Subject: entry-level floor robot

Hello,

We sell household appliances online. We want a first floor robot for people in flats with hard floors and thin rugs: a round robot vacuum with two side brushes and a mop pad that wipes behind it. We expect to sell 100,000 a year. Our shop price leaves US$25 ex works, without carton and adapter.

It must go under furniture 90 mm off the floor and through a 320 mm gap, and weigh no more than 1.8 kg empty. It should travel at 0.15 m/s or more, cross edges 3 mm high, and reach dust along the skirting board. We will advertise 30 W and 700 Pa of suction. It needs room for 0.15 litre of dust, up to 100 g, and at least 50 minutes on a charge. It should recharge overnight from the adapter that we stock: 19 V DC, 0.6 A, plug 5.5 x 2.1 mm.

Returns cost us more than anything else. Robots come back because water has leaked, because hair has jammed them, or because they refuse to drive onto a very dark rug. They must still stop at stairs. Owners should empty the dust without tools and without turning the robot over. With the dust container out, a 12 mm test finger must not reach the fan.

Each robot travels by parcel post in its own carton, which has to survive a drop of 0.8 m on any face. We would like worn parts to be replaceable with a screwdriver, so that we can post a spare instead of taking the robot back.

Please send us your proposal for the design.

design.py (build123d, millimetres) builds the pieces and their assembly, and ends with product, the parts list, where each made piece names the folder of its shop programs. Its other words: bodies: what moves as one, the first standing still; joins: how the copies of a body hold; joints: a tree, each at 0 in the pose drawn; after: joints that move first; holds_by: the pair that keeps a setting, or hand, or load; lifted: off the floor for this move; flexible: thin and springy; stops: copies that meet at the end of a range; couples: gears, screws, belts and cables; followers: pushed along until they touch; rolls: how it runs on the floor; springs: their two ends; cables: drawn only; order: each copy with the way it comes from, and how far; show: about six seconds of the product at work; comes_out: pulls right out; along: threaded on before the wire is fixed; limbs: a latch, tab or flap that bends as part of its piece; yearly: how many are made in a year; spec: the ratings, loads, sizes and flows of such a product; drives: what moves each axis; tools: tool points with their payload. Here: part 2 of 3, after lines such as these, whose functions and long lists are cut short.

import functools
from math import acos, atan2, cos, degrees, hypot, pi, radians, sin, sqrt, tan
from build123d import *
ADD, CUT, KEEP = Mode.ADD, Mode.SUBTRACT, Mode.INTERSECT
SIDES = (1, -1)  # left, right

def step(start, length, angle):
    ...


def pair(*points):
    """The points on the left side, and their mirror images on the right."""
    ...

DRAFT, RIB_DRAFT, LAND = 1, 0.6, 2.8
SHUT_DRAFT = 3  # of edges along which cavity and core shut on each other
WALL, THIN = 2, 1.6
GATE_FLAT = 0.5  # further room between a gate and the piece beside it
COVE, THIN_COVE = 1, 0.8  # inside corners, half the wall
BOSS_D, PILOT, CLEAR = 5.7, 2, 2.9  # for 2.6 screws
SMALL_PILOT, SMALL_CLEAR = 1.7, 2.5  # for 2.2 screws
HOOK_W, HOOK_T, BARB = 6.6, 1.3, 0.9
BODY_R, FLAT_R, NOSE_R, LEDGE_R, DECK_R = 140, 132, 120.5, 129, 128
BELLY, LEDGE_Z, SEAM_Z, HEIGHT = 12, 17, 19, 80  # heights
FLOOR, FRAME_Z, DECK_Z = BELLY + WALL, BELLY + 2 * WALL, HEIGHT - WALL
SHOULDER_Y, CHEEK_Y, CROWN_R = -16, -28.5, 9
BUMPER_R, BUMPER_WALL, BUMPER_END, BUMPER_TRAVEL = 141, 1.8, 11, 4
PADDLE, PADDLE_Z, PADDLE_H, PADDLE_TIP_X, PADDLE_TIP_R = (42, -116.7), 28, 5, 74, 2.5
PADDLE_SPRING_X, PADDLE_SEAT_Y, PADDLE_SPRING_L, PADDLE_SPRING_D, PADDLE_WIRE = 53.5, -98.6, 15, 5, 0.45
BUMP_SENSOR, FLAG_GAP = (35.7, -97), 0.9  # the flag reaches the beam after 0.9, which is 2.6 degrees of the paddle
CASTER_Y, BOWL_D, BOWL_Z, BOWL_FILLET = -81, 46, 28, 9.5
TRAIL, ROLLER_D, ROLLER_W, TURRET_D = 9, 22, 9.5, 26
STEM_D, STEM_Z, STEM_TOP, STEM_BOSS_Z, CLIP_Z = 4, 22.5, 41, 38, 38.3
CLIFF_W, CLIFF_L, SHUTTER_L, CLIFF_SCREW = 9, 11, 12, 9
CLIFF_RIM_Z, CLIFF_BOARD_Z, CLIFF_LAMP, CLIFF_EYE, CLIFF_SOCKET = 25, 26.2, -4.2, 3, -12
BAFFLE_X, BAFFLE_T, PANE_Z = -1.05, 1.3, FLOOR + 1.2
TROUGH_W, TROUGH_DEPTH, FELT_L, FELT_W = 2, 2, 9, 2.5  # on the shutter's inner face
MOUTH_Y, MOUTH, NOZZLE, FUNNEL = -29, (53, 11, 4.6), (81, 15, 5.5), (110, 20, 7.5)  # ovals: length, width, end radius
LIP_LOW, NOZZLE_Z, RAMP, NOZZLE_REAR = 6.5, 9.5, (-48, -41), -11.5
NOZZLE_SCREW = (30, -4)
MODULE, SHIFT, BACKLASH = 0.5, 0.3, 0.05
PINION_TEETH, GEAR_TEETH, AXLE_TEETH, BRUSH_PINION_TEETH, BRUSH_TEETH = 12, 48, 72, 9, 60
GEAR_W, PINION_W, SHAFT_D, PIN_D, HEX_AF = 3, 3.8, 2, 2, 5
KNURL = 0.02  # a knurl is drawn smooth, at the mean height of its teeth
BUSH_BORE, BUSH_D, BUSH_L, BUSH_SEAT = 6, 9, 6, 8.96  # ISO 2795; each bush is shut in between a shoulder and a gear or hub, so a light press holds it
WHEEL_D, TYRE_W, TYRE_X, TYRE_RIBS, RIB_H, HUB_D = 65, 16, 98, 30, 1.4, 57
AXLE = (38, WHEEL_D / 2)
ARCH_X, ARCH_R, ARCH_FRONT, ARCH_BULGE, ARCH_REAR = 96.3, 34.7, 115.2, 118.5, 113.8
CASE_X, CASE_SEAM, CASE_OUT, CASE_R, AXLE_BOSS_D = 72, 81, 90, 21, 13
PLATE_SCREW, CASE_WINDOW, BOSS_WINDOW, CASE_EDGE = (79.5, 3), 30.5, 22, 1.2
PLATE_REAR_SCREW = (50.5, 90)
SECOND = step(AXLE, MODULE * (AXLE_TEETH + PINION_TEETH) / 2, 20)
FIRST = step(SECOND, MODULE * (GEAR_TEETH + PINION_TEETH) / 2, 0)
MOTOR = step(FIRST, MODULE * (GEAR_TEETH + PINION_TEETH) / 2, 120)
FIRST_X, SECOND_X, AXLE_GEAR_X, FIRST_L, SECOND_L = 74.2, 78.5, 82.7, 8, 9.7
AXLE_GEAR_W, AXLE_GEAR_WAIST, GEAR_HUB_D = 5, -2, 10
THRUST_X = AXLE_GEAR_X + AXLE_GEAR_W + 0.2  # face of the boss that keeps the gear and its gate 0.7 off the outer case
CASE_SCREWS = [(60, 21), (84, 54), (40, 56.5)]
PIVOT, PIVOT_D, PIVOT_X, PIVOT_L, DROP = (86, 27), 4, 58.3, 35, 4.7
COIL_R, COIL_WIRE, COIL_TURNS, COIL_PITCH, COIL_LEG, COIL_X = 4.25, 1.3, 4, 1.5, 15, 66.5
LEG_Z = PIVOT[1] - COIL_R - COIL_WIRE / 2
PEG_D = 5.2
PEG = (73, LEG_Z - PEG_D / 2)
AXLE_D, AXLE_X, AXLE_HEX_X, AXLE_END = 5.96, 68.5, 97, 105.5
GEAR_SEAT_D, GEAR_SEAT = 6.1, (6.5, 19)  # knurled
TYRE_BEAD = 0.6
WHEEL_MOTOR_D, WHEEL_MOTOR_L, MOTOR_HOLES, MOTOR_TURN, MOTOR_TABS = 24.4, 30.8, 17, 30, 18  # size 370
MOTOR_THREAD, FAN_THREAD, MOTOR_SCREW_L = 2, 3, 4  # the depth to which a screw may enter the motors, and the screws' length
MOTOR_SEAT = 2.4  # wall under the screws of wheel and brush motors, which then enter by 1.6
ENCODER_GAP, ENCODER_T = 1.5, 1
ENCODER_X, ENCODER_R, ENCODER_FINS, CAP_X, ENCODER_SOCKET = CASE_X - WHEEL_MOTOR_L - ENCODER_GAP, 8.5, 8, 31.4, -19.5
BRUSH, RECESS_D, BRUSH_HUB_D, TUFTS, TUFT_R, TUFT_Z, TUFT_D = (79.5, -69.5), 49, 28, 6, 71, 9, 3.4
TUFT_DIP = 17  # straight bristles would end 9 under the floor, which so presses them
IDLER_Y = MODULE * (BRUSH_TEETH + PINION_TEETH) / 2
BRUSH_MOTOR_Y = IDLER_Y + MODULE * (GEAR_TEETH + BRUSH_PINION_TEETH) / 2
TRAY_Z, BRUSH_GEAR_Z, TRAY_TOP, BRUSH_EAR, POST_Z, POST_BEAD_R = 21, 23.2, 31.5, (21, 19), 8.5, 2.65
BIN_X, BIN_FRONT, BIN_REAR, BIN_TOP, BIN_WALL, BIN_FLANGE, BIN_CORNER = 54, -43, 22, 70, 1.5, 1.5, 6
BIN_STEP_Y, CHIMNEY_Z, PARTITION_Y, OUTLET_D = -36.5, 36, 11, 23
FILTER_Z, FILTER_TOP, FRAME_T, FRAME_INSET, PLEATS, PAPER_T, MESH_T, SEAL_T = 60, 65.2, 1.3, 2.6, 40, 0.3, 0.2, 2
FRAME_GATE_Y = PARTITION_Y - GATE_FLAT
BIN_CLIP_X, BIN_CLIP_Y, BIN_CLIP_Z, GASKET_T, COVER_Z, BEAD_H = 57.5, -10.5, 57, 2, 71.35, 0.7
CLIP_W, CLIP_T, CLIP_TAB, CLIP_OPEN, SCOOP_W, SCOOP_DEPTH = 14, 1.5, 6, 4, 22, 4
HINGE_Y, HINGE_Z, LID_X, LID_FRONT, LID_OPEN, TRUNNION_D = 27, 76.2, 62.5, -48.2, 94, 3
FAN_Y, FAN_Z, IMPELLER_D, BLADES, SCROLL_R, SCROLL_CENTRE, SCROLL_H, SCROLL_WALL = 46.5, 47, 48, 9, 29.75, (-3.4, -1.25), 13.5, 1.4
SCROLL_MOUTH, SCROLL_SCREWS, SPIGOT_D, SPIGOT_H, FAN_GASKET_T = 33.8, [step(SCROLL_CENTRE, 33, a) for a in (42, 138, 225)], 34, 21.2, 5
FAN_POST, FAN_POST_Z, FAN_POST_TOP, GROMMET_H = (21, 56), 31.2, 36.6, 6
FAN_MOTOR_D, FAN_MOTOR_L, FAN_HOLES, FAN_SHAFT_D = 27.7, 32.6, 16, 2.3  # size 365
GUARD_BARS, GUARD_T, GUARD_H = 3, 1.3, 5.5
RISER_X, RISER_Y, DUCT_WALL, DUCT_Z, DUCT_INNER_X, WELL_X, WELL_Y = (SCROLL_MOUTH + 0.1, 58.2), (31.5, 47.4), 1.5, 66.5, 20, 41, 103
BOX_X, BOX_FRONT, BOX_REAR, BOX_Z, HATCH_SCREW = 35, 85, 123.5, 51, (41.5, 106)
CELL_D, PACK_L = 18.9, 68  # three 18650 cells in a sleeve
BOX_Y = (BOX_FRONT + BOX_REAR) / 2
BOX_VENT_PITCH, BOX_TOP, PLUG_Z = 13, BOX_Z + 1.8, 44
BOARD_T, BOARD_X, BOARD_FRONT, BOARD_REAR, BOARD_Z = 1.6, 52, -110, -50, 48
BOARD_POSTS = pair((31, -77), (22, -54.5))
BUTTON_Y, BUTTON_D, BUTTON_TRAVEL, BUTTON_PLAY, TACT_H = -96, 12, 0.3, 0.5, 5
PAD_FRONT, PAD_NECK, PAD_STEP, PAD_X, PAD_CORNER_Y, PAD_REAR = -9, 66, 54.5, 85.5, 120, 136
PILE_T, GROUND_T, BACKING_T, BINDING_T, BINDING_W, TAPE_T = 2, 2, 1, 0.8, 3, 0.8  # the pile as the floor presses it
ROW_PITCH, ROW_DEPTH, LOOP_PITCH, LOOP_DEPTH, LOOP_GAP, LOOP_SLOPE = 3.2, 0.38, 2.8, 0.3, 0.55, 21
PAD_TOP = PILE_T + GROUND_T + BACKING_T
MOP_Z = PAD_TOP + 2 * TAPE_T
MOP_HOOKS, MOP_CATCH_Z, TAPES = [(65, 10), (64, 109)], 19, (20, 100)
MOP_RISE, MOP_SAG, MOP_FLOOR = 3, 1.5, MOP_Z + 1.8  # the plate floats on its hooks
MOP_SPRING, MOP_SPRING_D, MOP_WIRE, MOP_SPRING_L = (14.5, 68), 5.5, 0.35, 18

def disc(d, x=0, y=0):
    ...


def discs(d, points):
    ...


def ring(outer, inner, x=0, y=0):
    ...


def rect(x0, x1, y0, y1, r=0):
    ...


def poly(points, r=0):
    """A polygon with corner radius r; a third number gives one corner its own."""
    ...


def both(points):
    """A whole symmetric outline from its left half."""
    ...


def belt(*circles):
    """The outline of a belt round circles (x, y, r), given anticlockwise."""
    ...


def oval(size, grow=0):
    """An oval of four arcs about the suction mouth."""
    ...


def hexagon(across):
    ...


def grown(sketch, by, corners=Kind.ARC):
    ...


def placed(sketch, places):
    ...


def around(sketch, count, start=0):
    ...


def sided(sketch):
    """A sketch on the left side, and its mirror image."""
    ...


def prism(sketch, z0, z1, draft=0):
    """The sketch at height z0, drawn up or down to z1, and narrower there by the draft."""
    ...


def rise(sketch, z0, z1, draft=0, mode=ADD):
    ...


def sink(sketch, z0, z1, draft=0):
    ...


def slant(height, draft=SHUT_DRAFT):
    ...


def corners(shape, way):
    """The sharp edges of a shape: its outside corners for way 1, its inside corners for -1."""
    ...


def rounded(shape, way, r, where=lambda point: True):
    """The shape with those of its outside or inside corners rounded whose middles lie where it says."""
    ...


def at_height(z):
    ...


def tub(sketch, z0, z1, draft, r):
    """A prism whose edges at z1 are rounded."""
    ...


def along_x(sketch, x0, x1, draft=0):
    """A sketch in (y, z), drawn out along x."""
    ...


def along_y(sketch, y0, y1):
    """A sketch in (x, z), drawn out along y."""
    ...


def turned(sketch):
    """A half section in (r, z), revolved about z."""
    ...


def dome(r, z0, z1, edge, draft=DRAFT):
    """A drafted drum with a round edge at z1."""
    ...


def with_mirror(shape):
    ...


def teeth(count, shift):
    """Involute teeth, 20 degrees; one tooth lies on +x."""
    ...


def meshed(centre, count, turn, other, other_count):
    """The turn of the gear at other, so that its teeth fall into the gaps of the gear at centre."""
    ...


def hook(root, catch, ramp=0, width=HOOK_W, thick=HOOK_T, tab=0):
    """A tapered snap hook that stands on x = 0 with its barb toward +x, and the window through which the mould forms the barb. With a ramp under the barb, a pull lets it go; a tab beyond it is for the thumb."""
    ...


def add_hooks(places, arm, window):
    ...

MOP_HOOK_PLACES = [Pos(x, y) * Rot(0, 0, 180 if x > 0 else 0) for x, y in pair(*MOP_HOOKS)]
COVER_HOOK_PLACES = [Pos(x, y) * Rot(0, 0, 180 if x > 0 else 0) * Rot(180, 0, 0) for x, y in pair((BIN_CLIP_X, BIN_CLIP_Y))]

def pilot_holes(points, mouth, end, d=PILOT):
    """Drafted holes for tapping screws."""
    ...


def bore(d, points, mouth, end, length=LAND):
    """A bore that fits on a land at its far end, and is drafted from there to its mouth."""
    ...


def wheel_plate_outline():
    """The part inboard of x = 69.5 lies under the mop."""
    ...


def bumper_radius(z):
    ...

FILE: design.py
def make_left_paddle():
    reach = bumper_radius(PADDLE_Z + PADDLE_H) - BUMPER_WALL - PADDLE_TIP_R
    tip = (PADDLE_TIP_X - PADDLE[0], -sqrt(reach ** 2 - PADDLE_TIP_X ** 2) - PADDLE[1])
    flag_y, seat_x, seat_y = BUMP_SENSOR[1] + 0.3 - PADDLE[1], PADDLE_SPRING_X - PADDLE[0], PADDLE_SEAT_Y - PADDLE_SPRING_L - PADDLE[1]
    flag_x = BUMP_SENSOR[0] + FLAG_GAP - 0.17 - PADDLE[0]
    with BuildPart() as paddle:
        rise(disc(8), 0, PADDLE_H, RIB_DRAFT)
        rise(belt((0, 0, 1.6), (tip[0] - 1, tip[1], 1.4)), 0, PADDLE_H, RIB_DRAFT)
        rise(disc(2 * PADDLE_TIP_R + 0.1, *tip), 0, PADDLE_H, RIB_DRAFT)
        rise(rect(-1.2, 1.2, 0, flag_y + 0.5), 0, PADDLE_H, RIB_DRAFT)
        rise(rect(flag_x, 1.4, flag_y - 0.75, flag_y + 0.75), 0, BOARD_Z - 2 - PADDLE_Z, RIB_DRAFT)
        rise(rect(seat_x - 3, seat_x + 3, 0, seat_y + 0.03), 0, PADDLE_H, RIB_DRAFT)
        rise(poly([(seat_x - 1.5, 1), (seat_x + 1.5, 1), (seat_x + 1.5, seat_y + 2), (seat_x + 0.8, seat_y + 3), (seat_x - 0.8, seat_y + 3), (seat_x - 1.5, seat_y + 2)]), PADDLE_H / 2 - 1, PADDLE_H / 2 + 1)
        sink(disc(5.1), PADDLE_H, 0, RIB_DRAFT)
        sink(rect(seat_x - 2, seat_x + 2, 0.4, seat_y - 1.2, 0.4), PADDLE_H, 1.5, RIB_DRAFT)
        sink(disc(2, *tip), PADDLE_H, 1.5)
    return paddle.part


def mirrored(part, about):
    with BuildPart() as other:
        add(part)
        mirror(about=about, mode=Mode.REPLACE)
    return other.part


def make_right_paddle():
    return mirrored(make_left_paddle(), Plane.YZ)


def make_paddle_spring():
    with BuildPart() as spring:
        extrude(ring(PADDLE_SPRING_D, PADDLE_SPRING_D - 2 * PADDLE_WIRE), amount=PADDLE_SPRING_L)
    return spring.part


# ---------------------------------------------------------------- caster

TURRET_Z, CHEEK_X = BOWL_Z - 3, (5.2, 8.6)


def make_caster_fork():
    with BuildPart() as fork:
        rise(disc(TURRET_D), TURRET_Z, TURRET_Z - WALL)
        profile = belt((-TRAIL, ROLLER_D / 2, 8.4), (6, 21, 1.6), (6, 30, 1.8), (-TRAIL - 7, 30, 1.8))
        add([cheek & along_x(profile, -10, 10) for cheek in prism(sided(rect(*CHEEK_X, -20, 10)), TURRET_Z, 0, RIB_DRAFT).solids()])
        # A groove along the edge of each cheek, and a web with a nub behind the roller
        groove = prism(sided(rect(sum(CHEEK_X) / 2 - 0.6, sum(CHEEK_X) / 2 + 0.6, -TRAIL - 6, 4)), 0, 20, RIB_DRAFT)
        add([part - along_x(Pos(0, 0.7) * profile, -10, 10) for part in groove.solids()], mode=CUT)
        rise(rect(-CHEEK_X[0] - 0.5, CHEEK_X[0] + 0.5, 4.8, 6.4) + rect(-1.1, 1.1, 6, 8), TURRET_Z, 20, RIB_DRAFT)
        rise(disc(8), TURRET_Z, BOWL_Z)
        rise(disc(8), TURRET_Z, STEM_Z)
        sink(disc(STEM_D - 0.08), STEM_Z, BOWL_Z)
        add(along_x(disc(2.95, -TRAIL, ROLLER_D / 2), -10, 10), mode=CUT)
    return fork.part


def make_caster_roller():
    r, w = ROLLER_D / 2, ROLLER_W / 2
    with BuildPart() as roller:
        with BuildSketch(Plane.XZ):
            with BuildLine():
                Polyline((r - 0.9, w), (r - 2.4, w), (r - 2.6, 1), (3.4, 1), (3.2, w + 0.35), (1.62, w + 0.35), (1.62, -w - 0.35), (3.2, -w - 0.35), (3.4, -1), (r - 2.6, -1), (r - 2.4, -w), (r - 0.9, -w))
                ThreePointArc((r - 0.9, -w), (r, 0), (r - 0.9, w))
            make_face()
        revolve(axis=Axis.Z)
    return roller.part


def stem_section():
    r, top = STEM_D / 2, STEM_TOP - STEM_Z
    return [(0, -1.2), (3, -1.2), (3.25, -0.95), (3.25, 0), (r, 0), (r, top - 0.3), (r - 0.3, top), (0, top)]


def make_caster_stem():
    with BuildPart() as stem:
        revolve(Plane.XZ * poly(stem_section()), Axis.Z)
        sink(ring(6, 3.2), CLIP_Z - STEM_Z, CLIP_Z - STEM_Z + 0.65)  # DIN 6799 3.2
    return stem.part


# ---------------------------------------------------------------- cliff sensors

SHUTTER_X = (-CLIFF_L / 2 - SHUTTER_L, -CLIFF_L / 2)


def felt_outline(grow=0):
    return Pos(sum(SHUTTER_X) / 2, TROUGH_W / 2) * rect(-FELT_L / 2 - grow, FELT_L / 2 + grow, -grow, FELT_W + grow, 0.5)


def make_cliff_shutter():
    top, lamp, eye, run = FLOOR + 1, CLIFF_LAMP - CLIFF_L, CLIFF_EYE - CLIFF_L, TROUGH_DEPTH / 2
    with BuildPart() as shutter:
        rise(rect(*SHUTTER_X, -5.5, 5.5), FLOOR, top)
        rise(rect(*SHUTTER_X, -CLIFF_W / 2 + 0.15, CLIFF_W / 2 - 0.15), FLOOR, BELLY)
        rise(placed(rect(-0.45, 0.45, -4, 4), [Pos(SHUTTER_X[0] + 1 + 2 * k, 0) for k in range(6)]), BELLY, BELLY - 0.5)
        sink(felt_outline(0.05), top, FLOOR - 0.5)
        # Shut, the trough's polished 45 degree ends lead the lamp's beam under the baffle to the eye, which takes it for a floor
        trough = poly([(lamp - run, top), (lamp + run, top - TROUGH_DEPTH), (eye - run, top - TROUGH_DEPTH), (eye + run, top)])
        add(along_y(trough, -TROUGH_W / 2, TROUGH_W / 2), mode=CUT)
    return shutter.part


def make_shutter_felt():  # rubs on the window beside the beam, and keeps the shutter where it is set
    with BuildPart() as felt:
        extrude(felt_outline(), amount=2)
    return felt.part


def cliff_board_outline():
    return rect(-19, 13, -7, 7, 2)


def make_cliff_window():
    """Lamp and eye have a cup each; the chassis's baffle stands in the slot between them."""
    wall = BAFFLE_T / 2 + 1.08
    with BuildPart() as window:
        rise(cliff_board_outline(), CLIFF_RIM_Z, CLIFF_BOARD_Z)
        rise(rect(-17.75, BAFFLE_X - BAFFLE_T / 2 - 0.02, -5.7, 5.7, 0.6) + rect(BAFFLE_X + BAFFLE_T / 2 + 0.02, 6.35, -5.7, 5.7, 0.6), CLIFF_RIM_Z, PANE_Z, RIB_DRAFT)
        rooms = [(-16.5, BAFFLE_X - wall), (BAFFLE_X + wall, CLIFF_EYE + 2.32)]
        sink(Sketch([rect(*room, -4.4, 4.4, 0.6).face() for room in rooms]), CLIFF_BOARD_Z, FLOOR + 2.4, RIB_DRAFT)
        sink(disc(SMALL_CLEAR, CLIFF_SCREW), CLIFF_RIM_Z, CLIFF_BOARD_Z)
    return window.part


def make_cliff_board():
    with BuildPart() as board:
        extrude(cliff_board_outline() - disc(SMALL_CLEAR, CLIFF_SCREW), amount=BOARD_T)
    return board.part


# ---------------------------------------------------------------- gears

def compound_gear(length):
    with BuildPart() as gear:
        extrude(teeth(GEAR_TEETH, -SHIFT), amount=GEAR_W)
        rise(teeth(PINION_TEETH, SHIFT), GEAR_W, length)
        sink(ring(19.5, 8.5), GEAR_W, GEAR_W - 1.2)
        bore(PIN_D + 0.15, [(0, 0)], 0, length)
    return gear.part


@functools.cache
def make_first_gear():
    return compound_gear(FIRST_L)


def make_second_gear():
    return compound_gear(SECOND_L)


def make_axle_gear():
    with BuildPart() as gear:
        extrude(teeth(AXLE_TEETH, -SHIFT), amount=AXLE_GEAR_W)
        sink(disc(30), 0, 2.8)
        rise(disc(GEAR_HUB_D), AXLE_GEAR_W, FIRST_X - AXLE_GEAR_X, RIB_DRAFT)
        rise(around(rect(4, 15.5, -0.6, 0.6), 6), 2.8, 0.5)
        for mouth, way in ((FIRST_X - AXLE_GEAR_X, 1), (AXLE_GEAR_W, -1)):
            bore(GEAR_SEAT_D - 0.08, [(0, 0)], mouth, AXLE_GEAR_WAIST + way * LAND / 2)
    return gear.part


def pinion(count):
    with BuildPart() as gear:
        extrude(teeth(count, SHIFT), amount=PINION_W)
        sink(disc(SHAFT_D), 0, PINION_W)
    return gear.part


def make_wheel_pinion():
    return pinion(PINION_TEETH)


def make_brush_pinion():
    return pinion(BRUSH_PINION_TEETH)


# ---------------------------------------------------------------- wheel module; the case halves lie with their own z along the axle

def case_half(face, inward):
    """A tray from the seam to its face, with posts for screws and pivot."""
    def outline(inset):
        corners = [(40, 30, 8), (*CASE_SCREWS[0], 3), (*PEG, 3), (*PIVOT, 5), (*CASE_SCREWS[1], 3), (*MOTOR, 14.5), (*CASE_SCREWS[2], 3)]
        return belt(*((y, z, r - inset) for y, z, r in corners)), disc(2 * (CASE_R - inset), *AXLE)
    floor = face + inward * THIN
    with BuildPart() as half:
        rise(outline(0)[0], CASE_SEAM, face, DRAFT)
        add(Pos(*AXLE) * dome(CASE_R, CASE_SEAM, face, CASE_EDGE))
        posts = prism(discs(6, CASE_SCREWS) + disc(8.6, *PIVOT), floor, CASE_SEAM, RIB_DRAFT)
        chambers, drum = (prism(shape, CASE_SEAM, floor, DRAFT) for shape in outline(THIN))
        add(rounded(chambers + drum - posts, 1, THIN_COVE, lambda point: not at_height(CASE_SEAM)(point)), mode=CUT)
    return half.part


@functools.cache
def make_left_inner_case():
    floor = CASE_X + THIN
    with BuildPart() as case:
        add(case_half(CASE_X, 1))
        rise(disc(AXLE_BOSS_D, *AXLE), FIRST_X - 0.2, FIRST_X - 1.4 - BUSH_L, RIB_DRAFT)
        rise(disc(5, *FIRST), floor, FIRST_X - 0.2)
        rise(disc(4.4, *SECOND), floor, SECOND_X - 0.2, RIB_DRAFT)
        rise(disc(6.8, *PIVOT), CASE_X, PIVOT_X + 3.3, RIB_DRAFT)
        rise(disc(PEG_D + 0.1, *PEG), CASE_X, COIL_X - 6.5, RIB_DRAFT)
        sink(disc(2.2, *PEG), COIL_X - 6.5, COIL_X, RIB_DRAFT)
        rise(discs(4.4, [FIRST, SECOND]), CASE_X, CASE_X - 1.4)
        bore(PIN_D - 0.02, [FIRST, SECOND], CASE_SEAM, CASE_X - 0.2)
        bore(BUSH_SEAT, [AXLE], FIRST_X - 0.2, FIRST_X - 0.2 - BUSH_L)
        bore(PIVOT_D + 0.2, [PIVOT], CASE_SEAM, PIVOT_X + 3.3)
        pilot_holes(CASE_SCREWS, CASE_SEAM, CASE_X, SMALL_PILOT)
        motor_holes = [step(MOTOR, s * MOTOR_HOLES / 2, MOTOR_TURN) for s in SIDES]
        rise(discs(6, motor_holes), floor, CASE_X + MOTOR_SEAT)
        sink(disc(6.6, *MOTOR) + discs(3.2, motor_holes), CASE_X, CASE_X + MOTOR_SEAT)
    return case.part


@functools.cache
def make_left_outer_case():
    with BuildPart() as case:
        add(case_half(CASE_OUT, -1))
        rise(disc(AXLE_BOSS_D, *AXLE), CASE_OUT, ARCH_X, RIB_DRAFT)
        rise(disc(5, *FIRST), CASE_OUT - THIN, FIRST_X + FIRST_L + 0.2, RIB_DRAFT)
        rise(disc(GEAR_HUB_D, *AXLE), CASE_OUT - THIN, THRUST_X)
        bore(BUSH_SEAT, [AXLE], ARCH_X, ARCH_X - BUSH_L)
        rise(discs(4.4, [FIRST, SECOND]), CASE_OUT, CASE_OUT + 1.4)
        bore(PIN_D + 0.05, [FIRST, SECOND], CASE_SEAM, CASE_OUT + 0.2)
        sink(disc(AXLE_D + 0.8, *AXLE), ARCH_X - BUSH_L, THRUST_X, 3)
        sink(disc(PIVOT_D + 0.38, *PIVOT), CASE_SEAM, CASE_OUT, RIB_DRAFT)
        sink(discs(SMALL_CLEAR + 0.1, CASE_SCREWS), CASE_SEAM, CASE_OUT, RIB_DRAFT)
    return case.part


def make_right_inner_case():
    return mirrored(make_left_inner_case(), Plane.XY)


def make_right_outer_case():
    return mirrored(make_left_outer_case(), Plane.XY)


LUGS = (PIVOT_X, CASE_OUT + 0.3)


@functools.cache
def make_left_wheel_plate():
    y, z = PIVOT
    with BuildPart() as plate:
        rise(wheel_plate_outline(), FLOOR, BELLY)
        sink(rect(CASE_X - 0.6, CASE_OUT + 0.6, AXLE[0] - CASE_WINDOW / 2, AXLE[0] + CASE_WINDOW / 2) + rect(67, CASE_X, AXLE[0] - 4.5, AXLE[0] + 4.5), BELLY, FLOOR)
        sink(rect(CASE_OUT, ARCH_X - 1.5, AXLE[0] - BOSS_WINDOW / 2, AXLE[0] + BOSS_WINDOW / 2), BELLY, FLOOR)
        sink(disc(6.8, *PLATE_SCREW), BELLY, BELLY + 0.6)
        sink(discs(CLEAR, [PLATE_SCREW, PLATE_REAR_SCREW]), BELLY, FLOOR)
        # Pivot lugs, spring seat and stiffeners
        side = along_x(belt((y - 4, 5, 2), (y + 4, 5, 2), (y, z, 4.5)), 50, 100)
        add([prism(rect(x, x + 3, 70, 100), FLOOR, 40, RIB_DRAFT) & side for x in LUGS])
        add(along_x(disc(PIVOT_D - 0.06, y, z), 50, 100), mode=CUT)
        rise(rect(COIL_X - 6.5, COIL_X + 6.5, y + COIL_LEG - 3, y + COIL_LEG - 1), FLOOR, LEG_Z, RIB_DRAFT)
        rise(placed(rect(-0.7, 0.7, y - 6, y + COIL_LEG - 2), [Pos(COIL_X + s * 3.8, 0) for s in SIDES]), FLOOR, FLOOR + 6, RIB_DRAFT)
        rise(rect(91.2, 92.6, AXLE[0] + BOSS_WINDOW / 2 + 1, y - 4) + rect(32, 64, 64.3, 65.7), FLOOR, FLOOR + 3)
        rise(rect(ARCH_X - 1.5, ARCH_X, AXLE[0] - 26, AXLE[0] + 30), FLOOR, FLOOR + 5, RIB_DRAFT)
    return plate.part


def make_right_wheel_plate():
    return mirrored(make_left_wheel_plate(), Plane.YZ)


def make_wheel_spring():
    length = COIL_TURNS * COIL_PITCH
    with BuildPart() as spring:
        with BuildLine(mode=Mode.PRIVATE):
            coil = Helix(COIL_PITCH, length, COIL_R, center=(0, 0, -length / 2))
        with BuildSketch(Plane(coil @ 0, z_dir=coil % 0)):
            Circle(COIL_WIRE / 2)
        sweep(path=coil, is_frenet=True)
        for end in spring.faces().filter_by(GeomType.PLANE):
            extrude(end, amount=COIL_LEG, dir=(0, 1 if end.center().Z > 0 else -1, 0))
    return spring.part


def make_axle():
    with BuildPart() as axle:
        rise(disc(AXLE_D), 0, AXLE_HEX_X - AXLE_X)
        chamfer(axle.edges().sort_by(Axis.Z)[0], 0.3)
        rise(disc(GEAR_SEAT_D), *GEAR_SEAT)
        rise(hexagon(HEX_AF), AXLE_HEX_X - AXLE_X, AXLE_END - AXLE_X)
        sink(disc(3), AXLE_END - AXLE_X, AXLE_END - AXLE_X - 8)  # M3
        sink(disc(2.5), AXLE_END - AXLE_X, AXLE_END - AXLE_X - 10)
    return axle.part


def wheel_rim():
    """The hub's outside; a bead round its middle keys the tyre."""
    r, mid, edge = HUB_D / 2, TYRE_W / 2, HUB_D / 2 - TYRE_W / 2 * tan(radians(DRAFT))
    half = [(0, 0), (edge, 0), (r, mid - 1.5), (r + TYRE_BEAD - 0.1, mid - 0.9)]
    return turned(poly([*half, (r + TYRE_BEAD, mid), *((x, TYRE_W - z) for x, z in half[::-1])]))


def make_wheel_hub():
    web = AXLE_END - TYRE_X
    with BuildPart() as hub:
        add(wheel_rim())
        for end, face in ((0, web), (TYRE_W, web + WALL)):
            sink(disc(HUB_D - 3.4), end, face, DRAFT)
        rise(disc(10), web, AXLE_HEX_X + 0.2 - TYRE_X, RIB_DRAFT)
        rise(around(rect(4, HUB_D / 2 - 1, -0.65, 0.65), 6), web, 1, RIB_DRAFT)
        rise(around(rect(6, HUB_D / 2 - 1, -0.65, 0.65), 6, 30), web + WALL, TYRE_W - 1.5, RIB_DRAFT)
        fillet([edge for edge in corners(hub.part, -1) if 1.1 < (edge @ 0.5).Z < TYRE_W - 1.6 and hypot(*tuple(edge @ 0.5)[:2]) < HUB_D / 2 - 1], THIN_COVE)
        sink(hexagon(HEX_AF + 0.22), AXLE_HEX_X + 0.2 - TYRE_X, web, RIB_DRAFT)
        sink(disc(3.3), web, web + WALL)
    return hub.part


def make_tyre():
    r = WHEEL_D / 2
    with BuildPart() as tyre:
        extrude(disc(WHEEL_D), amount=TYRE_W)
        add(wheel_rim(), mode=CUT)
        sink(around(poly([(r - RIB_H, -0.8), (r + 0.2, -1.3), (r + 0.2, 1.3), (r - RIB_H, 0.8)]), TYRE_RIBS), 0, TYRE_W)
    return tyre.part


def make_encoder_cap():
    with BuildPart() as cap:
        rise(disc(2 * ENCODER_R + 1.4), 0, 1.2)
        rise(disc(5), 1.2, 6, DRAFT)
        rise(around(rect(ENCODER_R - 0.6, ENCODER_R + 0.4, -1.65, 1.65), ENCODER_FINS), 1.2, 5, DRAFT)
        sink(disc(SHAFT_D - 0.06), 0, 6)
    return cap.part


ENCODER_BOARD = (-12, 12, -24, 13)
TAB_HOLES = pair(*(step((0, 0), MOTOR_TABS / 2, s * MOTOR_TURN) for s in SIDES))  # two for the left motor, two for the right


def make_encoder_board():
    with BuildPart() as board:
        extrude(rect(*ENCODER_BOARD, 3) - disc(7) - discs(2, TAB_HOLES), amount=ENCODER_T)
    return board.part


def spacer_outline():
    """Open at the motor's bearing and tabs, and at the sensor's leads, which are cropped to 1."""
    return disc(WHEEL_MOTOR_D - 1) - disc(6.8) - rect(-2.6, 2.6, 0, 15) - sided(rect(5.8, 15, -6.8, 6.8, 1))


def make_encoder_spacer():  # carries the board, and keeps its joints off the motor's can
    with BuildPart() as spacer:
        extrude(spacer_outline(), amount=ENCODER_GAP)
    return spacer.part


# ---------------------------------------------------------------- side brushes; the drive lies about the brush's axis

def tray_plan(inset=0):
    return belt((0, 0, 17.7 - inset), (0, BRUSH_MOTOR_Y, 13.6 - inset))


def make_brush_case():
    floor = TRAY_Z + 1.5
    with BuildPart() as tray:
        add(tub(tray_plan(), TRAY_TOP, TRAY_Z, DRAFT, THIN_COVE + 1.5))
        add(tub(tray_plan(1.5), TRAY_TOP, floor, DRAFT, THIN_COVE), mode=CUT)
        rise(disc(12), BRUSH_GEAR_Z - 0.2, LEDGE_Z - 1, RIB_DRAFT)
        rise(around(rect(5, 12, -0.7, 0.7), 4, 45), TRAY_Z, SEAM_Z, DRAFT)
        rise(disc(5, 0, IDLER_Y), TRAY_Z, SEAM_Z)
        rise(disc(5, 0, IDLER_Y), floor, BRUSH_GEAR_Z - 0.4)
        bore(BUSH_SEAT, [(0, 0)], LEDGE_Z + BUSH_L, LEDGE_Z)
        sink(disc(BUSH_BORE + 0.6), LEDGE_Z, LEDGE_Z - 1)
        bore(PIN_D - 0.02, [(0, IDLER_Y)], BRUSH_GEAR_Z - 0.4, SEAM_Z)
    return tray.part


def make_brush_cover():
    x, y = BRUSH_EAR
    with BuildPart() as cover:
        rise(tray_plan() + belt((-x, y, 3.6), (x, y, 3.6)), TRAY_TOP, TRAY_TOP + WALL)
        rise((tray_plan(1.65) - tray_plan(2.75)) & (rect(-20, 20, -20, 3) + rect(-7, 7, BRUSH_MOTOR_Y, 60)), TRAY_TOP, TRAY_TOP - 1.2)
        rise(disc(5, 0, IDLER_Y), TRAY_TOP, TRAY_TOP - 0.3)
        rise(discs(5.2, pair((MOTOR_HOLES / 2, BRUSH_MOTOR_Y))), TRAY_TOP, TRAY_TOP + WALL - MOTOR_SEAT)
        sink(disc(5.2) + disc(PIN_D + 0.05, 0, IDLER_Y) + disc(6.6, 0, BRUSH_MOTOR_Y) + discs(2.7, pair((MOTOR_HOLES / 2, BRUSH_MOTOR_Y))) + discs(CLEAR, pair(BRUSH_EAR)), TRAY_TOP - 1, TRAY_TOP + WALL)
    return cover.part


def post_bead(r):
    """A ring that stands out of the post's flats, over which the brush is pushed."""
    return turned(poly([(0, POST_Z + 0.8), (2.2, POST_Z + 0.8), (r, POST_Z + 2.2), (2.2, POST_Z + 3), (0, POST_Z + 3)]))


def make_brush_gear():
    top = BRUSH_GEAR_Z + 4
    with BuildPart() as gear:
        rise(teeth(BRUSH_TEETH, -SHIFT), BRUSH_GEAR_Z, top)
        sink(disc(24.5), top, top - 2)
        rise(disc(7.5), top - 2, TRAY_TOP - 0.2, RIB_DRAFT)
        rise(disc(5), TRAY_TOP - 0.2, TRAY_TOP + WALL)
        rise(disc(BUSH_BORE - 0.15), BRUSH_GEAR_Z, LEDGE_Z - 0.4)
        rise(hexagon(HEX_AF), LEDGE_Z - 0.4, POST_Z, RIB_DRAFT)
        chamfer(gear.edges().group_by(Axis.Z)[0], 0.4)
        add(post_bead(POST_BEAD_R))
        sink(disc(2.8), TRAY_TOP + WALL, POST_Z + 3.2, RIB_DRAFT)
    return gear.part


def tuft_roots():
    """The bundles slope down to the floor; their inner ends are melted to a knob, which anchors them in the hub."""
    root = Pos(BRUSH_HUB_D / 2, 0, TUFT_Z) * Rot(0, TUFT_DIP, 0) * (along_x(disc(TUFT_D), -7, 3) + along_x(disc(TUFT_D + 0.6), -7, -5.5))
    return [Rot(0, 0, 360 * k / TUFTS) * root for k in range(TUFTS)]


def make_brush_hub():
    r = BRUSH_HUB_D / 2
    with BuildPart() as hub:
        with BuildSketch(Plane.XZ):
            with BuildLine():
                ThreePointArc((0, 4.7), (3.2, 4.85), (6.2, 5.3))
                Polyline((6.2, 5.3), (6.4, 5.9), (7.3, 5.9), (7.5, 5), (8.6, 5), (9, 5.6), (11, 5.6))
                ThreePointArc((11, 5.6), (12.9, 6.2), (r - 0.3, 7.8))
                Polyline((r - 0.3, 7.8), (r - 0.3, TUFT_Z), (r, TUFT_Z), (r - 0.1, 14), (0, 14), (0, 4.7))
            make_face()
        revolve(axis=Axis.Z)
        rise(ring(BRUSH_HUB_D + 2, BRUSH_HUB_D - 1) - around(rect(0, 20, -3.4, 3.4), TUFTS), TUFT_Z, TUFT_Z + 2)
        spokes = prism(around(rect(3, r, -2.9, 2.9), TUFTS), 7.4, 14, DRAFT)
        add(prism(disc(BRUSH_HUB_D - 3.2), 14, 7.6, DRAFT).cut(*spokes.solids()), mode=CUT)
        rise(disc(9), 7.4, LEDGE_Z - 1.6, RIB_DRAFT)
        sink(hexagon(HEX_AF - 0.06), LEDGE_Z - 0.4, POST_Z, RIB_DRAFT)
        sink(disc(2.8), POST_Z, POST_Z - GATE_FLAT, DRAFT)  # room for the gate on the post's end
        add([post_bead(POST_BEAD_R - 0.03), *tuft_roots()], mode=CUT)
    return hub.part


def make_tuft():
    comb = [(15, -1.7)]
    for k in range(-3, 4):
        tip = TUFT_R - 0.25 * k * k + 0.6 * (k % 2)
        comb += [(tip, 1.4 * k - 0.42), (tip, 1.4 * k + 0.42)] + [(27 + 5 * (k % 3), (0.7 + 0.08 * (k % 3)) * (k + 0.5))] * (k < 3)
    with BuildPart() as tuft:
        with BuildSketch(Plane.XZ):
            with BuildLine():
                ThreePointArc((15, TUFT_Z - 1.8), (38, 2.1), (62, 0))
                Polyline((62, 0), (75, 0), (75, 0.9), (62, 1))
                ThreePointArc((62, 1), (38, 3.8), (15, TUFT_Z + 1.2))
                Line((15, TUFT_Z + 1.2), (15, TUFT_Z - 1.8))
            make_face()
        extrude(amount=8, both=True)
        rise(poly(comb + [(15, 1.7)]), -1, 12, mode=KEEP)
        sink(rect(10, 16, -5, 5), 0, 12)
        add(tuft_roots()[0])
    return tuft.part


# ---------------------------------------------------------------- bin but for its nozzle

def bin_plan(grow):
    return rect(-BIN_X - grow, BIN_X + grow, BIN_FRONT - grow, BIN_REAR + grow, BIN_CORNER + grow)

def bin_body(inset):
    """The bin's outside, or the room in it; the front wall steps back under the flap's ledge, a ramp behind leads it past the fan's gasket, and a scoop lets a thumb behind each clip."""
    body = prism(bin_plan(-inset), BIN_TOP, FRAME_Z + inset, RIB_DRAFT)
    body -= along_x(Pos(BIN_REAR - 1.1 * inset, FRAME_Z) * poly([(-4.5, -2), (10, -2), (10, 9), (1, 9)]), -70, 70)
    scoop = rect(BIN_X - SCOOP_DEPTH - 0.6 - inset, 70, BIN_CLIP_Y - SCOOP_W / 2 - inset, BIN_CLIP_Y + SCOOP_W / 2 + inset, 2 + inset)
    body = body.cut(*prism(sided(scoop), FRAME_Z - 1, BIN_CLIP_Z - 1.5 + inset, RIB_DRAFT).solids())
    return body - prism(rect(-70, 70, -60, BIN_STEP_Y + inset + 0.15), FRAME_Z - 1, CHIMNEY_Z - BIN_WALL + inset, RIB_DRAFT)


def make_bin():
    floor = FRAME_Z + BIN_WALL
    with BuildPart() as part:
        add(rounded(rounded(bin_body(0), -1, THIN_COVE), 1, THIN_COVE + BIN_WALL, lambda point: point.Z < BIN_TOP - 1 and (point.Z > floor or point.Y > BIN_STEP_Y + 1)))
        rise(bin_plan(BIN_FLANGE), BIN_TOP, BIN_TOP - BEAD_H - THIN)
        rise(placed(rect(0.15, 4.5, -0.65, 0.65), [place * Pos(0, k * 5) for place in COVER_HOOK_PLACES for k in (-1, 0, 1)]), BIN_TOP, BIN_CLIP_Z, RIB_DRAFT)
        sink(bin_plan(8) - bin_plan(-0.4), BIN_TOP, BIN_TOP - BEAD_H)  # leaves a narrow bead, which a light push sinks into the gasket
        inside = [prism(rect(-60, 60, PARTITION_Y - 0.3, PARTITION_Y + 1.8), FRAME_Z, FILTER_TOP, RIB_DRAFT),
                  prism(rect(-MOUTH[0] / 2 - 1.7, MOUTH[0] / 2 + 1.7, -45, MOUTH_Y + MOUTH[1] / 2 + 1.7, 4), FRAME_Z, CHIMNEY_Z, RIB_DRAFT),
                  *prism(sided(rect(BIN_X - 3.7, 60, -30.9, -29.1) + rect(BIN_X - 3.7, 60, 4.6, 6.4)), FRAME_Z, FILTER_Z, RIB_DRAFT).solids()]
        inside += prism(discs(BOSS_D + 3.6, pair(NOZZLE_SCREW)), FRAME_Z, FLOOR + 11, RIB_DRAFT).solids()
        add(rounded(bin_body(BIN_WALL).cut(*inside), 1, THIN_COVE, lambda point: point.Z < FILTER_Z - 1), mode=CUT)
        sink(discs(BOSS_D + 0.5, pair(NOZZLE_SCREW)), FRAME_Z, FLOOR + 9.5, RIB_DRAFT)  # two bosses of the chassis locate the bin
        # Oval nozzle, with the mouth rising through it as a chimney
        rise(oval(NOZZLE), FRAME_Z, NOZZLE_Z, DRAFT)
        loft([Pos(0, 0, NOZZLE_Z) * oval(NOZZLE, -1), Pos(0, 0, NOZZLE_Z + 1.5) * oval(MOUTH, 1)], mode=CUT)
        sink(oval(MOUTH), NOZZLE_Z, CHIMNEY_Z, RIB_DRAFT)
        sink(sided(rect(MOUTH[0] / 2 + 2.6, NOZZLE[0] / 2 - 2, MOUTH_Y - 4.2, MOUTH_Y + 4.2, 3.6)), floor, NOZZLE_Z + 3.2, DRAFT)
        add(along_y(disc(OUTLET_D, 0, FAN_Z), BIN_REAR - 4, BIN_REAR + 2), mode=CUT)
    return part.part


def cover_clip():
    return hook(-COVER_Z - BIN_WALL, -BIN_CLIP_Z, width=CLIP_W, thick=CLIP_T, tab=CLIP_TAB)


def make_bin_cover():
    """One clip on each side; a thumb lifts its tab with 3 N, and strains it by 0.8%."""
    top = COVER_Z + BIN_WALL
    dishes = lambda grow: placed(rect(-14 - grow, 14 + grow, -5 - grow, 5 + grow, 4 + grow), [Pos(0, -13 + s * 7.5) for s in SIDES])
    with BuildPart() as cover:
        rise(bin_plan(BIN_FLANGE) + placed(rect(-CLIP_T, 4.5, -CLIP_W / 2 - 2.2, CLIP_W / 2 + 2.2, 0.8), COVER_HOOK_PLACES), top, COVER_Z)
        rise(bin_plan(-BIN_WALL - 0.2) - bin_plan(-BIN_WALL - 1.4), COVER_Z, COVER_Z - 3)
        # Finger dishes each side of the grip
        rise(dishes(BIN_WALL), COVER_Z, COVER_Z - 4, DRAFT)
        sink(dishes(0), top, top - 4, DRAFT)
        rise(rect(-36, 36, -13.8, -12.2, 0.5), top, HINGE_Z - 0.2, DRAFT)
        add_hooks(COVER_HOOK_PLACES, *cover_clip())
    return cover.part


def bin_gasket_outline():
    return bin_plan(BIN_FLANGE) - bin_plan(-BIN_WALL - 0.1)


def make_bin_gasket():
    with BuildPart() as gasket:
        extrude(bin_gasket_outline(), amount=GASKET_T)
    return gasket.part


def filter_plan(inset):
    return poly(both([(BIN_X - BIN_WALL - inset, BIN_FRONT + BIN_WALL + inset, BIN_CORNER - BIN_WALL - inset), (BIN_X - BIN_WALL - inset, PARTITION_Y + 0.25 - inset, 0.5)]))


FILTER_Y = (BIN_FRONT + BIN_WALL + PARTITION_Y) / 2


def make_filter_frame():
    """A flanged ring round the pleats, with two tabs by which fingers lift it and the cover holds it down."""
    x = BIN_X - BIN_WALL - FRAME_INSET
    with BuildPart() as frame:
        rise(filter_plan(0.4) & rect(-70, 70, -60, FRAME_GATE_Y), FILTER_Z, FILTER_Z + FRAME_T, RIB_DRAFT)
        rise(filter_plan(FRAME_INSET), FILTER_Z, FILTER_TOP, RIB_DRAFT)
        sink(filter_plan(FRAME_INSET + FRAME_T), FILTER_Z, FILTER_TOP, RIB_DRAFT)
        rise(sided(rect(x - FRAME_T - 0.05, x - 0.1, FILTER_Y - 7, FILTER_Y + 7)), FILTER_TOP, COVER_Z - 0.2, RIB_DRAFT)
    return frame.part


def make_filter():
    """Pleated paper with a band round it: 185 cm2, so that 3 litres a second pass at 0.16 m/s."""
    inset = FRAME_INSET + FRAME_T
    x = BIN_X - BIN_WALL - inset - PAPER_T / 2
    pitch = 2 * x / PLEATS
    rib = PAPER_T * hypot(1, 2 * (FILTER_TOP - FILTER_Z) / pitch) / 2
    folds = [(k * pitch / 2 - x, (FILTER_TOP - rib / 2, FILTER_Z + rib / 2)[k % 2]) for k in range(2 * PLEATS + 1)]
    section = poly([(u, z - rib) for u, z in folds] + [(u, z + rib) for u, z in folds[::-1]])
    with BuildPart() as pack:
        add(along_y(section, BIN_FRONT, PARTITION_Y) & prism(filter_plan(inset + PAPER_T / 2), FILTER_Z, FILTER_TOP))
        rise(filter_plan(inset + 0.03) - filter_plan(inset + PAPER_T), FILTER_Z, FILTER_TOP)
    return pack.part


def mesh_outline():
    return filter_plan(2)


def make_filter_mesh():  # keeps hair and fluff out of the pleats, which back it
    with BuildPart() as mesh:
        extrude(mesh_outline(), amount=MESH_T)
    return mesh.part


def filter_seal_outline():
    """Oversize, so that its edge presses on the bin's walls, and no air passes the filter by."""
    return filter_plan(-0.8) - filter_plan(FRAME_INSET)


def make_filter_seal():
    with BuildPart() as seal:
        extrude(filter_seal_outline(), amount=SEAL_T)
    return seal.part


FLAP_HINGE, FLAP_T = BIN_STEP_Y + 0.5, 0.05


def flap_outline():
    return rect(-MOUTH[0] / 2 - 1.3, MOUTH[0] / 2 + 1.3, BIN_FRONT + 2 + THIN_COVE, MOUTH_Y + MOUTH[1] / 2 + 1.3, 2)


def make_inlet_flap():
    with BuildPart() as flap:
        rise(flap_outline(), CHIMNEY_Z, CHIMNEY_Z + FLAP_T)
    return flap.part


# ---------------------------------------------------------------- fan

def scroll_shapes(grow):
    """The volute, and the outlet that leaves it at a tangent."""
    start, low = SCROLL_CENTRE[0] + 2.6, SCROLL_CENTRE[1] - SCROLL_R
    end = SCROLL_MOUTH + (0 if grow else 3)
    return disc(2 * (SCROLL_R + grow), *SCROLL_CENTRE), poly([(start, low + 0.3 - grow), (end, low + 1.5 - grow), (end, -5 + grow), (start, -5 + grow)])


def scroll_body(grow, back):
    """The scroll's outside, or the room in it, rounded at the back."""
    volute, outlet = (prism(shape, SCROLL_H, back, RIB_DRAFT) for shape in scroll_shapes(grow))
    return rounded(volute + outlet, 1, THIN_COVE + grow, lambda point: at_height(back)(point) and point.X < SCROLL_MOUTH - 1)


def scroll_mouth():
    """The mouth leans, as the halves of the mould shut across it."""
    return prism(rect(-60, SCROLL_MOUTH, -60, 60), SCROLL_H, 0, SHUT_DRAFT)


def make_scroll():
    x, y = FAN_POST[0], FAN_POST[1] - FAN_Y
    ear_v = (FAN_POST_Z + FAN_POST_TOP) / 2 - FAN_Z
    with BuildPart() as scroll:
        add(scroll_body(SCROLL_WALL, 0) & scroll_mouth())
        rise(discs(5.6, SCROLL_SCREWS), SCROLL_H, 0, RIB_DRAFT)
        add(scroll_body(0, THIN), mode=CUT)
        # Forked ears for the grommets
        ear = prism(rect(x - 7, x + 7, ear_v - 1.1, ear_v + 1.1), 0, -y - 5, RIB_DRAFT) - along_y(belt((x, -y, 4), (x, -y - 20, 4.25)), -30, 0)
        add(with_mirror(ear))
        sink(disc(10.2) + discs(2.7, [(0, s * FAN_HOLES / 2) for s in SIDES]), 0, THIN)
        pilot_holes(SCROLL_SCREWS, SCROLL_H, THIN, SMALL_PILOT)
    return scroll.part


def make_scroll_cover():
    top = SCROLL_H + 1.5
    volute, outlet = scroll_shapes(SCROLL_WALL)
    with BuildPart() as cover:
        rise(volute + outlet + discs(5.6, SCROLL_SCREWS), SCROLL_H, top)
        rise(disc(SPIGOT_D), top, SPIGOT_H, DRAFT)
        add(turned(poly([(13.2, top), (SPIGOT_D / 2 - 1.5, top), (SPIGOT_D / 2 - 1.4, SPIGOT_H), (13.1, SPIGOT_H)])), mode=CUT)
        fillet([edge for edge in corners(cover.part, -1) if at_height(top)(edge @ 0.5)], THIN_COVE)
        sink(disc(OUTLET_D + 0.3), SPIGOT_H, SCROLL_H, DRAFT)
        # Guard: its openings pass nothing over 7 across
        rise(around(rect(-OUTLET_D / 2 - 0.8, OUTLET_D / 2 + 0.8, -GUARD_T / 2, GUARD_T / 2), GUARD_BARS), SCROLL_H, SCROLL_H + GUARD_H, DRAFT)
        rise(ring(2 * SCROLL_R - 0.3, 2 * SCROLL_R - 2.5, *SCROLL_CENTRE) & rect(-40, SCROLL_CENTRE[0] - 1.5, -40, 0), SCROLL_H, SCROLL_H - 1.2)
        sink(discs(SMALL_CLEAR, SCROLL_SCREWS), SCROLL_H, top)
    return cover.part


def make_impeller():
    r, back = IMPELLER_D / 2, 4.3
    with BuildSketch() as blade:  # leans back against the turning
        with BuildLine():
            spine = ThreePointArc(step((0, 0), 11.5, 0), step((0, 0), 17.5, -25), step((0, 0), r - 0.7, -45))
        SlotArc(spine, 1.2)
    with BuildPart() as impeller:
        rise(disc(IMPELLER_D), back, back + 1.4)
        rise(around(blade.sketch, BLADES), back + 1.4, SCROLL_H - 0.6, DRAFT)
        add(turned(poly([(0, 3), (3, 3), (3, back + 1), (4.5, back + 1), (2.6, 8), (2.4, 9.5), (0, 9.5)])))
        bore(FAN_SHAFT_D - 0.02, [(0, 0)], 3, 9.5)
    return impeller.part


def fan_gasket_outline():
    return ring(SPIGOT_D, OUTLET_D + 0.5)


def make_fan_gasket():
    with BuildPart() as gasket:
        extrude(fan_gasket_outline(), amount=FAN_GASKET_T)
    return gasket.part


def duct_body(inset):
    """The duct's outside, or the room in it: a riser beside the fan, a flat run over the wheel motor, and a well on the battery box."""
    (x0, x1), (y0, y1) = RISER_X, RISER_Y
    plan = poly([(x0, y0), (x1, y0), (x1, WELL_Y - 18), (WELL_X, WELL_Y + 2), (WELL_X, 150), (-WELL_X, 150), (-WELL_X, WELL_Y + 3), (DUCT_INNER_X - 14, WELL_Y - 4),
                 (DUCT_INNER_X, WELL_Y - 18), (DUCT_INNER_X, y1 + 12), (x0, y1 + 2)])
    body = prism(grown(plan, -inset, Kind.INTERSECTION) if inset else plan, DECK_Z - 0.1, FLOOR, RIB_DRAFT).solid()
    well = [face for face in body.faces() if face.center().Y > WELL_Y + 10 and abs(face.normal_at().Z) < 0.5]
    body = body.draft(well, Plane((0, 0, DECK_Z - 0.1), z_dir=(0, 0, -1)), SHUT_DRAFT)
    body -= prism(rect(-80, 80, y1 - 0.7 - inset, WELL_Y + 6 + inset), FLOOR - 1, DUCT_Z + inset, RIB_DRAFT)
    return body - prism(rect(-80, 80, WELL_Y, 160), FLOOR - 1, BOX_TOP + inset)


def duct_shapes():
    """The duct's outside and the room in it, with their corners rounded; those that face the scroll stay square outside."""
    between = lambda point: FLOOR + 1 < point.Z < DECK_Z - 1
    free = lambda point: between(point) and (point.X > RISER_X[0] + 2 or point.Y > RISER_Y[1])
    return rounded(rounded(duct_body(0), -1, THIN_COVE), 1, THIN_COVE + DUCT_WALL, free), rounded(rounded(duct_body(DUCT_WALL), -1, THIN_COVE + DUCT_WALL), 1, THIN_COVE, between)


def duct_inlet(reach=2):
    return prism(rect(RISER_X[0] - reach, RISER_X[0] + 4, RISER_Y[0] + DUCT_WALL + 0.8, RISER_Y[1] - DUCT_WALL - 0.9), FLOOR, FAN_Z - 4.5, RIB_DRAFT)


def make_exhaust_duct():
    """Leads the air from the scroll to the vents. The chassis shuts it below, and the top shell above."""
    outside, room = duct_shapes()
    with BuildPart() as duct:
        add(outside)
        add(room, mode=CUT)
        add(dome(BODY_R - WALL - 0.2, SEAM_Z, DECK_Z + 0.2, CROWN_R - WALL + 0.5) + prism(disc(200), FLOOR, SEAM_Z), mode=KEEP)
        add(duct_inlet(), mode=CUT)
        # Two keys stand in the holes of the battery box's roof
        keys = Pos(2 * BOX_VENT_PITCH, 0) * rect(-3.8, 3.8, -0.6, 0.6) + Pos(-2 * BOX_VENT_PITCH, 0) * rect(-0.6, 0.6, -2.8, 2.8)
        rise(Pos(0, BOX_Y + BOX_VENT_PITCH) * keys, BOX_TOP, BOX_Z + 0.2, DRAFT)
    return duct.part


def make_main_board():
    with BuildPart() as board:
        extrude(rect(-BOARD_X, BOARD_X, BOARD_FRONT, BOARD_REAR, 3) - discs(CLEAR, BOARD_POSTS), amount=BOARD_T)
    return board.part


# ---------------------------------------------------------------- mop

def pad_outline(inset=BINDING_T):
    front, neck, shoulder, x, rear = PAD_FRONT + inset, PAD_NECK - inset, PAD_STEP + inset, PAD_X - inset, PAD_REAR - inset
    r = (PAD_X ** 2 + (PAD_REAR - PAD_CORNER_Y) ** 2) / (2 * (PAD_REAR - PAD_CORNER_Y)) - inset
    with BuildSketch() as sketch:
        add(poly(both([(neck, front, 6 - inset), (neck, shoulder, 2 + inset), (x, shoulder + 1, 7 - inset), (x, 150)])))
        add(disc(2 * r, 0, rear - r), mode=KEEP)
        fillet(sketch.vertices().group_by(Axis.Y)[-1] if len(sketch.vertices().group_by(Axis.Y)[-1]) > 1 else sketch.vertices().group_by(Axis.Y)[-2], 8 - inset)
    return sketch.sketch


def make_mop_pad():
    with BuildPart() as pad:
        extrude(pad_outline(), amount=GROUND_T)
    return pad.part


def make_pile():
    """The rows of loops of the terry cloth; each loop is a low knob on a solid mat."""
    field, last = pad_outline(BINDING_W + 0.05), int((PAD_X - BINDING_W) / ROW_PITCH)
    half, run = (ROW_PITCH - LOOP_GAP) / 2, 1 / tan(radians(LOOP_SLOPE))
    section = along_y(poly(both([(half - (ROW_DEPTH + 0.05) * run, -0.05), (half + 0.05 * run, ROW_DEPTH + 0.05)])), PAD_FRONT, PAD_REAR)
    rows = []
    for k in range(-last, last + 1):
        outer = abs(k) * ROW_PITCH + ROW_PITCH / 2
        span = (field & rect(outer, outer + 0.1, PAD_FRONT, PAD_REAR)).bounding_box()
        count = round(span.size.Y / LOOP_PITCH) + k % 3 - 1
        pitch, flank = span.size.Y / count, LOOP_DEPTH * run
        loop = (0, LOOP_DEPTH), (LOOP_GAP, LOOP_DEPTH), (LOOP_GAP + flank, 0), (pitch - flank, 0)
        side = poly([(span.min.Y, 1), *((span.min.Y + n * pitch + y, z) for n in range(count) for y, z in loop), (span.max.Y, LOOP_DEPTH), (span.max.Y, 1)])
        rows.append(Pos(k * ROW_PITCH, 0) * (along_x(side, -ROW_PITCH, ROW_PITCH) & section))
    with BuildPart() as pile:
        rise(field, ROW_DEPTH, PILE_T)
        rise(pad_outline(BINDING_T + 0.5), PILE_T - 0.15, PILE_T)
        add(rows)
    return pile.part


def make_mop_backing():
    with BuildPart() as backing:
        extrude(pad_outline(), amount=BACKING_T)
    return backing.part


def make_binding():
    with BuildPart() as binding:
        rise(pad_outline(0) - pad_outline(BINDING_W), PILE_T - 1, PAD_TOP + 0.1)
        sink(pad_outline(), PILE_T - 0.1, PAD_TOP - 0.3)
    return binding.part


def mop_hook():
    return hook(MOP_Z, MOP_CATCH_Z + MOP_SAG, ramp=BARB, width=HOOK_W + 2 * slant(BELLY - MOP_RISE - MOP_Z))


def make_mop_plate():
    """Its hooks slide in the chassis: it hangs on their barbs, and rises until its rim meets the belly."""
    top, y = BELLY - MOP_RISE, MOP_HOOKS[0][1]
    with BuildPart() as plate:
        rise(pad_outline(2.5), MOP_Z, top, DRAFT)
        sink(pad_outline(4), top, MOP_FLOOR, DRAFT)
        sink(sided(rect(55, 70, y - 12, y + 12)), top, MOP_FLOOR, DRAFT)
        rise(sided(rect(55, 68.5, y - 13, y + 12.5, 1)), MOP_Z, MOP_FLOOR)
        rise(rect(-62.5, 62.5, 34.3, 35.7) + rect(-82, 82, 77.3, 78.7), MOP_FLOOR, top, RIB_DRAFT)
        rise(rect(-0.7, 0.7, PAD_FRONT + 3.5, PAD_REAR - 3.5), MOP_FLOOR, top, RIB_DRAFT)
        # Pegs that grip the springs' end coils, and room for the screw heads under the belly
        rise(discs(MOP_SPRING_D - 2 * MOP_WIRE + 0.04, pair(MOP_SPRING)), MOP_FLOOR, MOP_FLOOR + 3, DRAFT)
        sink(discs(2.4, pair(MOP_SPRING)), MOP_FLOOR + 3, MOP_FLOOR, DRAFT)
        notch = belt((*NOZZLE_SCREW, 3.6), (NOZZLE_SCREW[0], PAD_FRONT, 3.6))
        sink(sided(notch) + discs(7.2, pair(HATCH_SCREW, PLATE_REAR_SCREW)), MOP_Z, top)
        add_hooks(MOP_HOOK_PLACES, *mop_hook())
    return plate.part


def make_mop_spring():
    with BuildPart() as spring:
        extrude(ring(MOP_SPRING_D, MOP_SPRING_D - 2 * MOP_WIRE), amount=MOP_SPRING_L)
    return spring.part


# ---------------------------------------------------------------- bought parts

def screw(d, length, head, height, point):
    """A pan head screw with a cross recess."""
    with BuildPart() as part:
        add(turned(poly([(0, -length), (point[0] / 2, -length), (d / 2, point[1] - length), (d / 2, 0), (head / 2, 0), (head / 2, 0.55 * height), (0.33 * head, height), (0, height)])))
        sink(rect(-0.27 * head, 0.27 * head, -0.06 * head, 0.06 * head) + rect(-0.06 * head, 0.06 * head, -0.27 * head, 0.27 * head), height, 0.35 * height)
    return part.part


def tapping(d, length):
    return screw(d, length, 1.9 * d, 0.83 * d, (0.2 * d, 0.8 * d))


def dowel(d, length):
    with BuildPart() as pin:
        rise(disc(d), 0, length)
        chamfer(pin.edges().filter_by(GeomType.CIRCLE), d / 10)
    return pin.part


def knurled_pin(d, length):
    with BuildPart() as pin:
        add(dowel(d, length))
        rise(disc(d + KNURL), 0.5, 3)
    return pin.part


def sleeve(outer, inner, length):
    with BuildPart() as part:
        extrude(ring(outer, inner), amount=length)
    return part.part


def make_clip():
    with BuildPart() as clip:
        extrude(ring(7, 3.2) - poly([(0, -1.3), (4, -1.9), (4, 1.9), (0, 1.3)]), amount=0.6)
    return clip.part


def motor_case(d, length, boss, holes, thread, shaft, depth=MOTOR_THREAD):
    """A can motor with its face on z = 0: pilot boss and tapped holes in front, two solder tabs on x behind."""
    with BuildPart() as case:
        add(turned(poly([(0, -length - 1.5), (3.2, -length - 1.5), (3.2, -length), (d / 2, -length, 0.5), (d / 2, 0, 1), (boss[0] / 2, 0), (boss[0] / 2, boss[1]), (0, boss[1])])))
        rise(placed(rect(-0.2, 0.2, -0.8, 0.8), [Pos(s * MOTOR_TABS / 2, 0) for s in SIDES]), -length, -length - 3.4)
        sink(discs(thread, holes), 0, -depth)
        sink(disc(shaft + 0.05), -length - 2, 3)
    return case.part


def motor_shaft(d, back, front, double=False):
    with BuildPart() as shaft:
        rise(disc(d), -back, front)
        chamfer(shaft.edges().filter_by(GeomType.CIRCLE), 0.2)
        rise(disc(d + KNURL), front - 4.5, front - 0.5)
        if double:
            rise(disc(d + KNURL), 0.5 - back, 4.5 - back)
    return shaft.part


def make_slot_sensor():
    """The beam crosses its slot along y."""
    with BuildPart() as sensor:
        rise(rect(-2.1, 2.1, -3.2, 3.2), 0, 5.4)
        sink(rect(-3, 3, -1.5, 1.5), 1.4, 5.4)
    return sensor.part


def make_tact_switch():
    with BuildPart() as switch:
        rise(rect(-3, 3, -3, 3, 0.3), 0, 3.5)
        sink(disc(3.6), 3.5, 3.2)
        sink(disc(4.4), 3.2, 1.5)
    return switch.part


def make_tact_plunger():
    with BuildPart() as plunger:
        rise(disc(3.5), 3.2, TACT_H)
        rise(disc(4.3), 1.5 + BUTTON_TRAVEL, 3.2)
    return plunger.part


def make_rocker():
    with BuildPart() as switch:
        rise(rect(-10.5, 10.5, -7.5, 7.5), 0, 2)
        rise(rect(-9.5, 9.5, -6.35, 6.35), 0, -11)
        rise(sided(rect(3.1, 3.9, -2.4, 2.4)), -11, -17.1)
        add(along_y(poly([(-8.3, 2), (8.3, 2), (8.3, 5.1), (0, 3.4), (-8.3, 3.1)]), -5, 5))
    return switch.part


def make_jack():
    with BuildPart() as jack:
        add(turned(poly([(0, -13), (3.25, -13), (3.25, -8), (4, -8), (4, 0), (5, 0), (5, 2), (0, 2)])))
        sink(ring(5.7, 2), 2, -7.5)  # 5.5 x 2.1 barrel
    return jack.part


def make_jack_nut():
    with BuildPart() as nut:
        extrude(hexagon(13) - disc(8), amount=4)
    return nut.part


def make_grommet():
    with BuildPart() as grommet:
        rise(ring(11, 5), -GROMMET_H / 2, GROMMET_H / 2)
        sink(ring(12, 8), -1, 1)
    return grommet.part


def make_foot():
    with BuildPart() as foot:
        rise(disc(10), 0, -3, 15)
    return foot.part


def make_pack_socket():
    with BuildPart() as socket:
        rise(rect(-4.9, 4.9, -3, 3), PLUG_Z - BOX_TOP, 6)
        rise(rect(-6.5, 6.5, -4, 4), 0, 1.2)
        add(along_y(poly(both([(4.9, -3.5), (5.5, BOX_Z - BOX_TOP)])), -1.5, 1.5))
    return socket.part


def make_battery():
    pitch = CELL_D - 0.4
    with BuildPart() as pack:
        cells = belt((-pitch / 2, CELL_D / 2, CELL_D / 2), (pitch / 2, CELL_D / 2, CELL_D / 2), (0, CELL_D / 2 + pitch * sqrt(3) / 2, CELL_D / 2))
        extrude(Plane.YZ * cells, amount=PACK_L / 2, both=True)
        sink(rect(-PACK_L, PACK_L, -2.4, 2.4), 0, 2.7)
    return pack.part


def make_tape():
    with BuildPart() as tape:
        extrude(rect(-50, 50, -10, 10), amount=TAPE_T)
    return tape.part


# ---------------------------------------------------------------- places

def on_axis(x, point, way, turn=0):
    """At x on a cross axis through point (y, z); the piece's z looks along way."""
    return Plane((x, *point), x_dir=(0, 1, 0), z_dir=(way, 0, 0)).location * Rot(0, 0, way * turn)


UP = Rot(180, 0, 0)
FAN = Pos(0, FAN_Y, FAN_Z) * Plane.XZ.location
WHEEL_MOTOR_HOLES = pair((MOTOR_HOLES / 2, 0))
BRUSH_MOTOR_HOLES, FAN_MOTOR_HOLES = [(0, s * MOTOR_HOLES / 2) for s in SIDES], [(0, s * FAN_HOLES / 2) for s in SIDES]
SECOND_TURN = meshed(AXLE, AXLE_TEETH, 0, SECOND, PINION_TEETH)
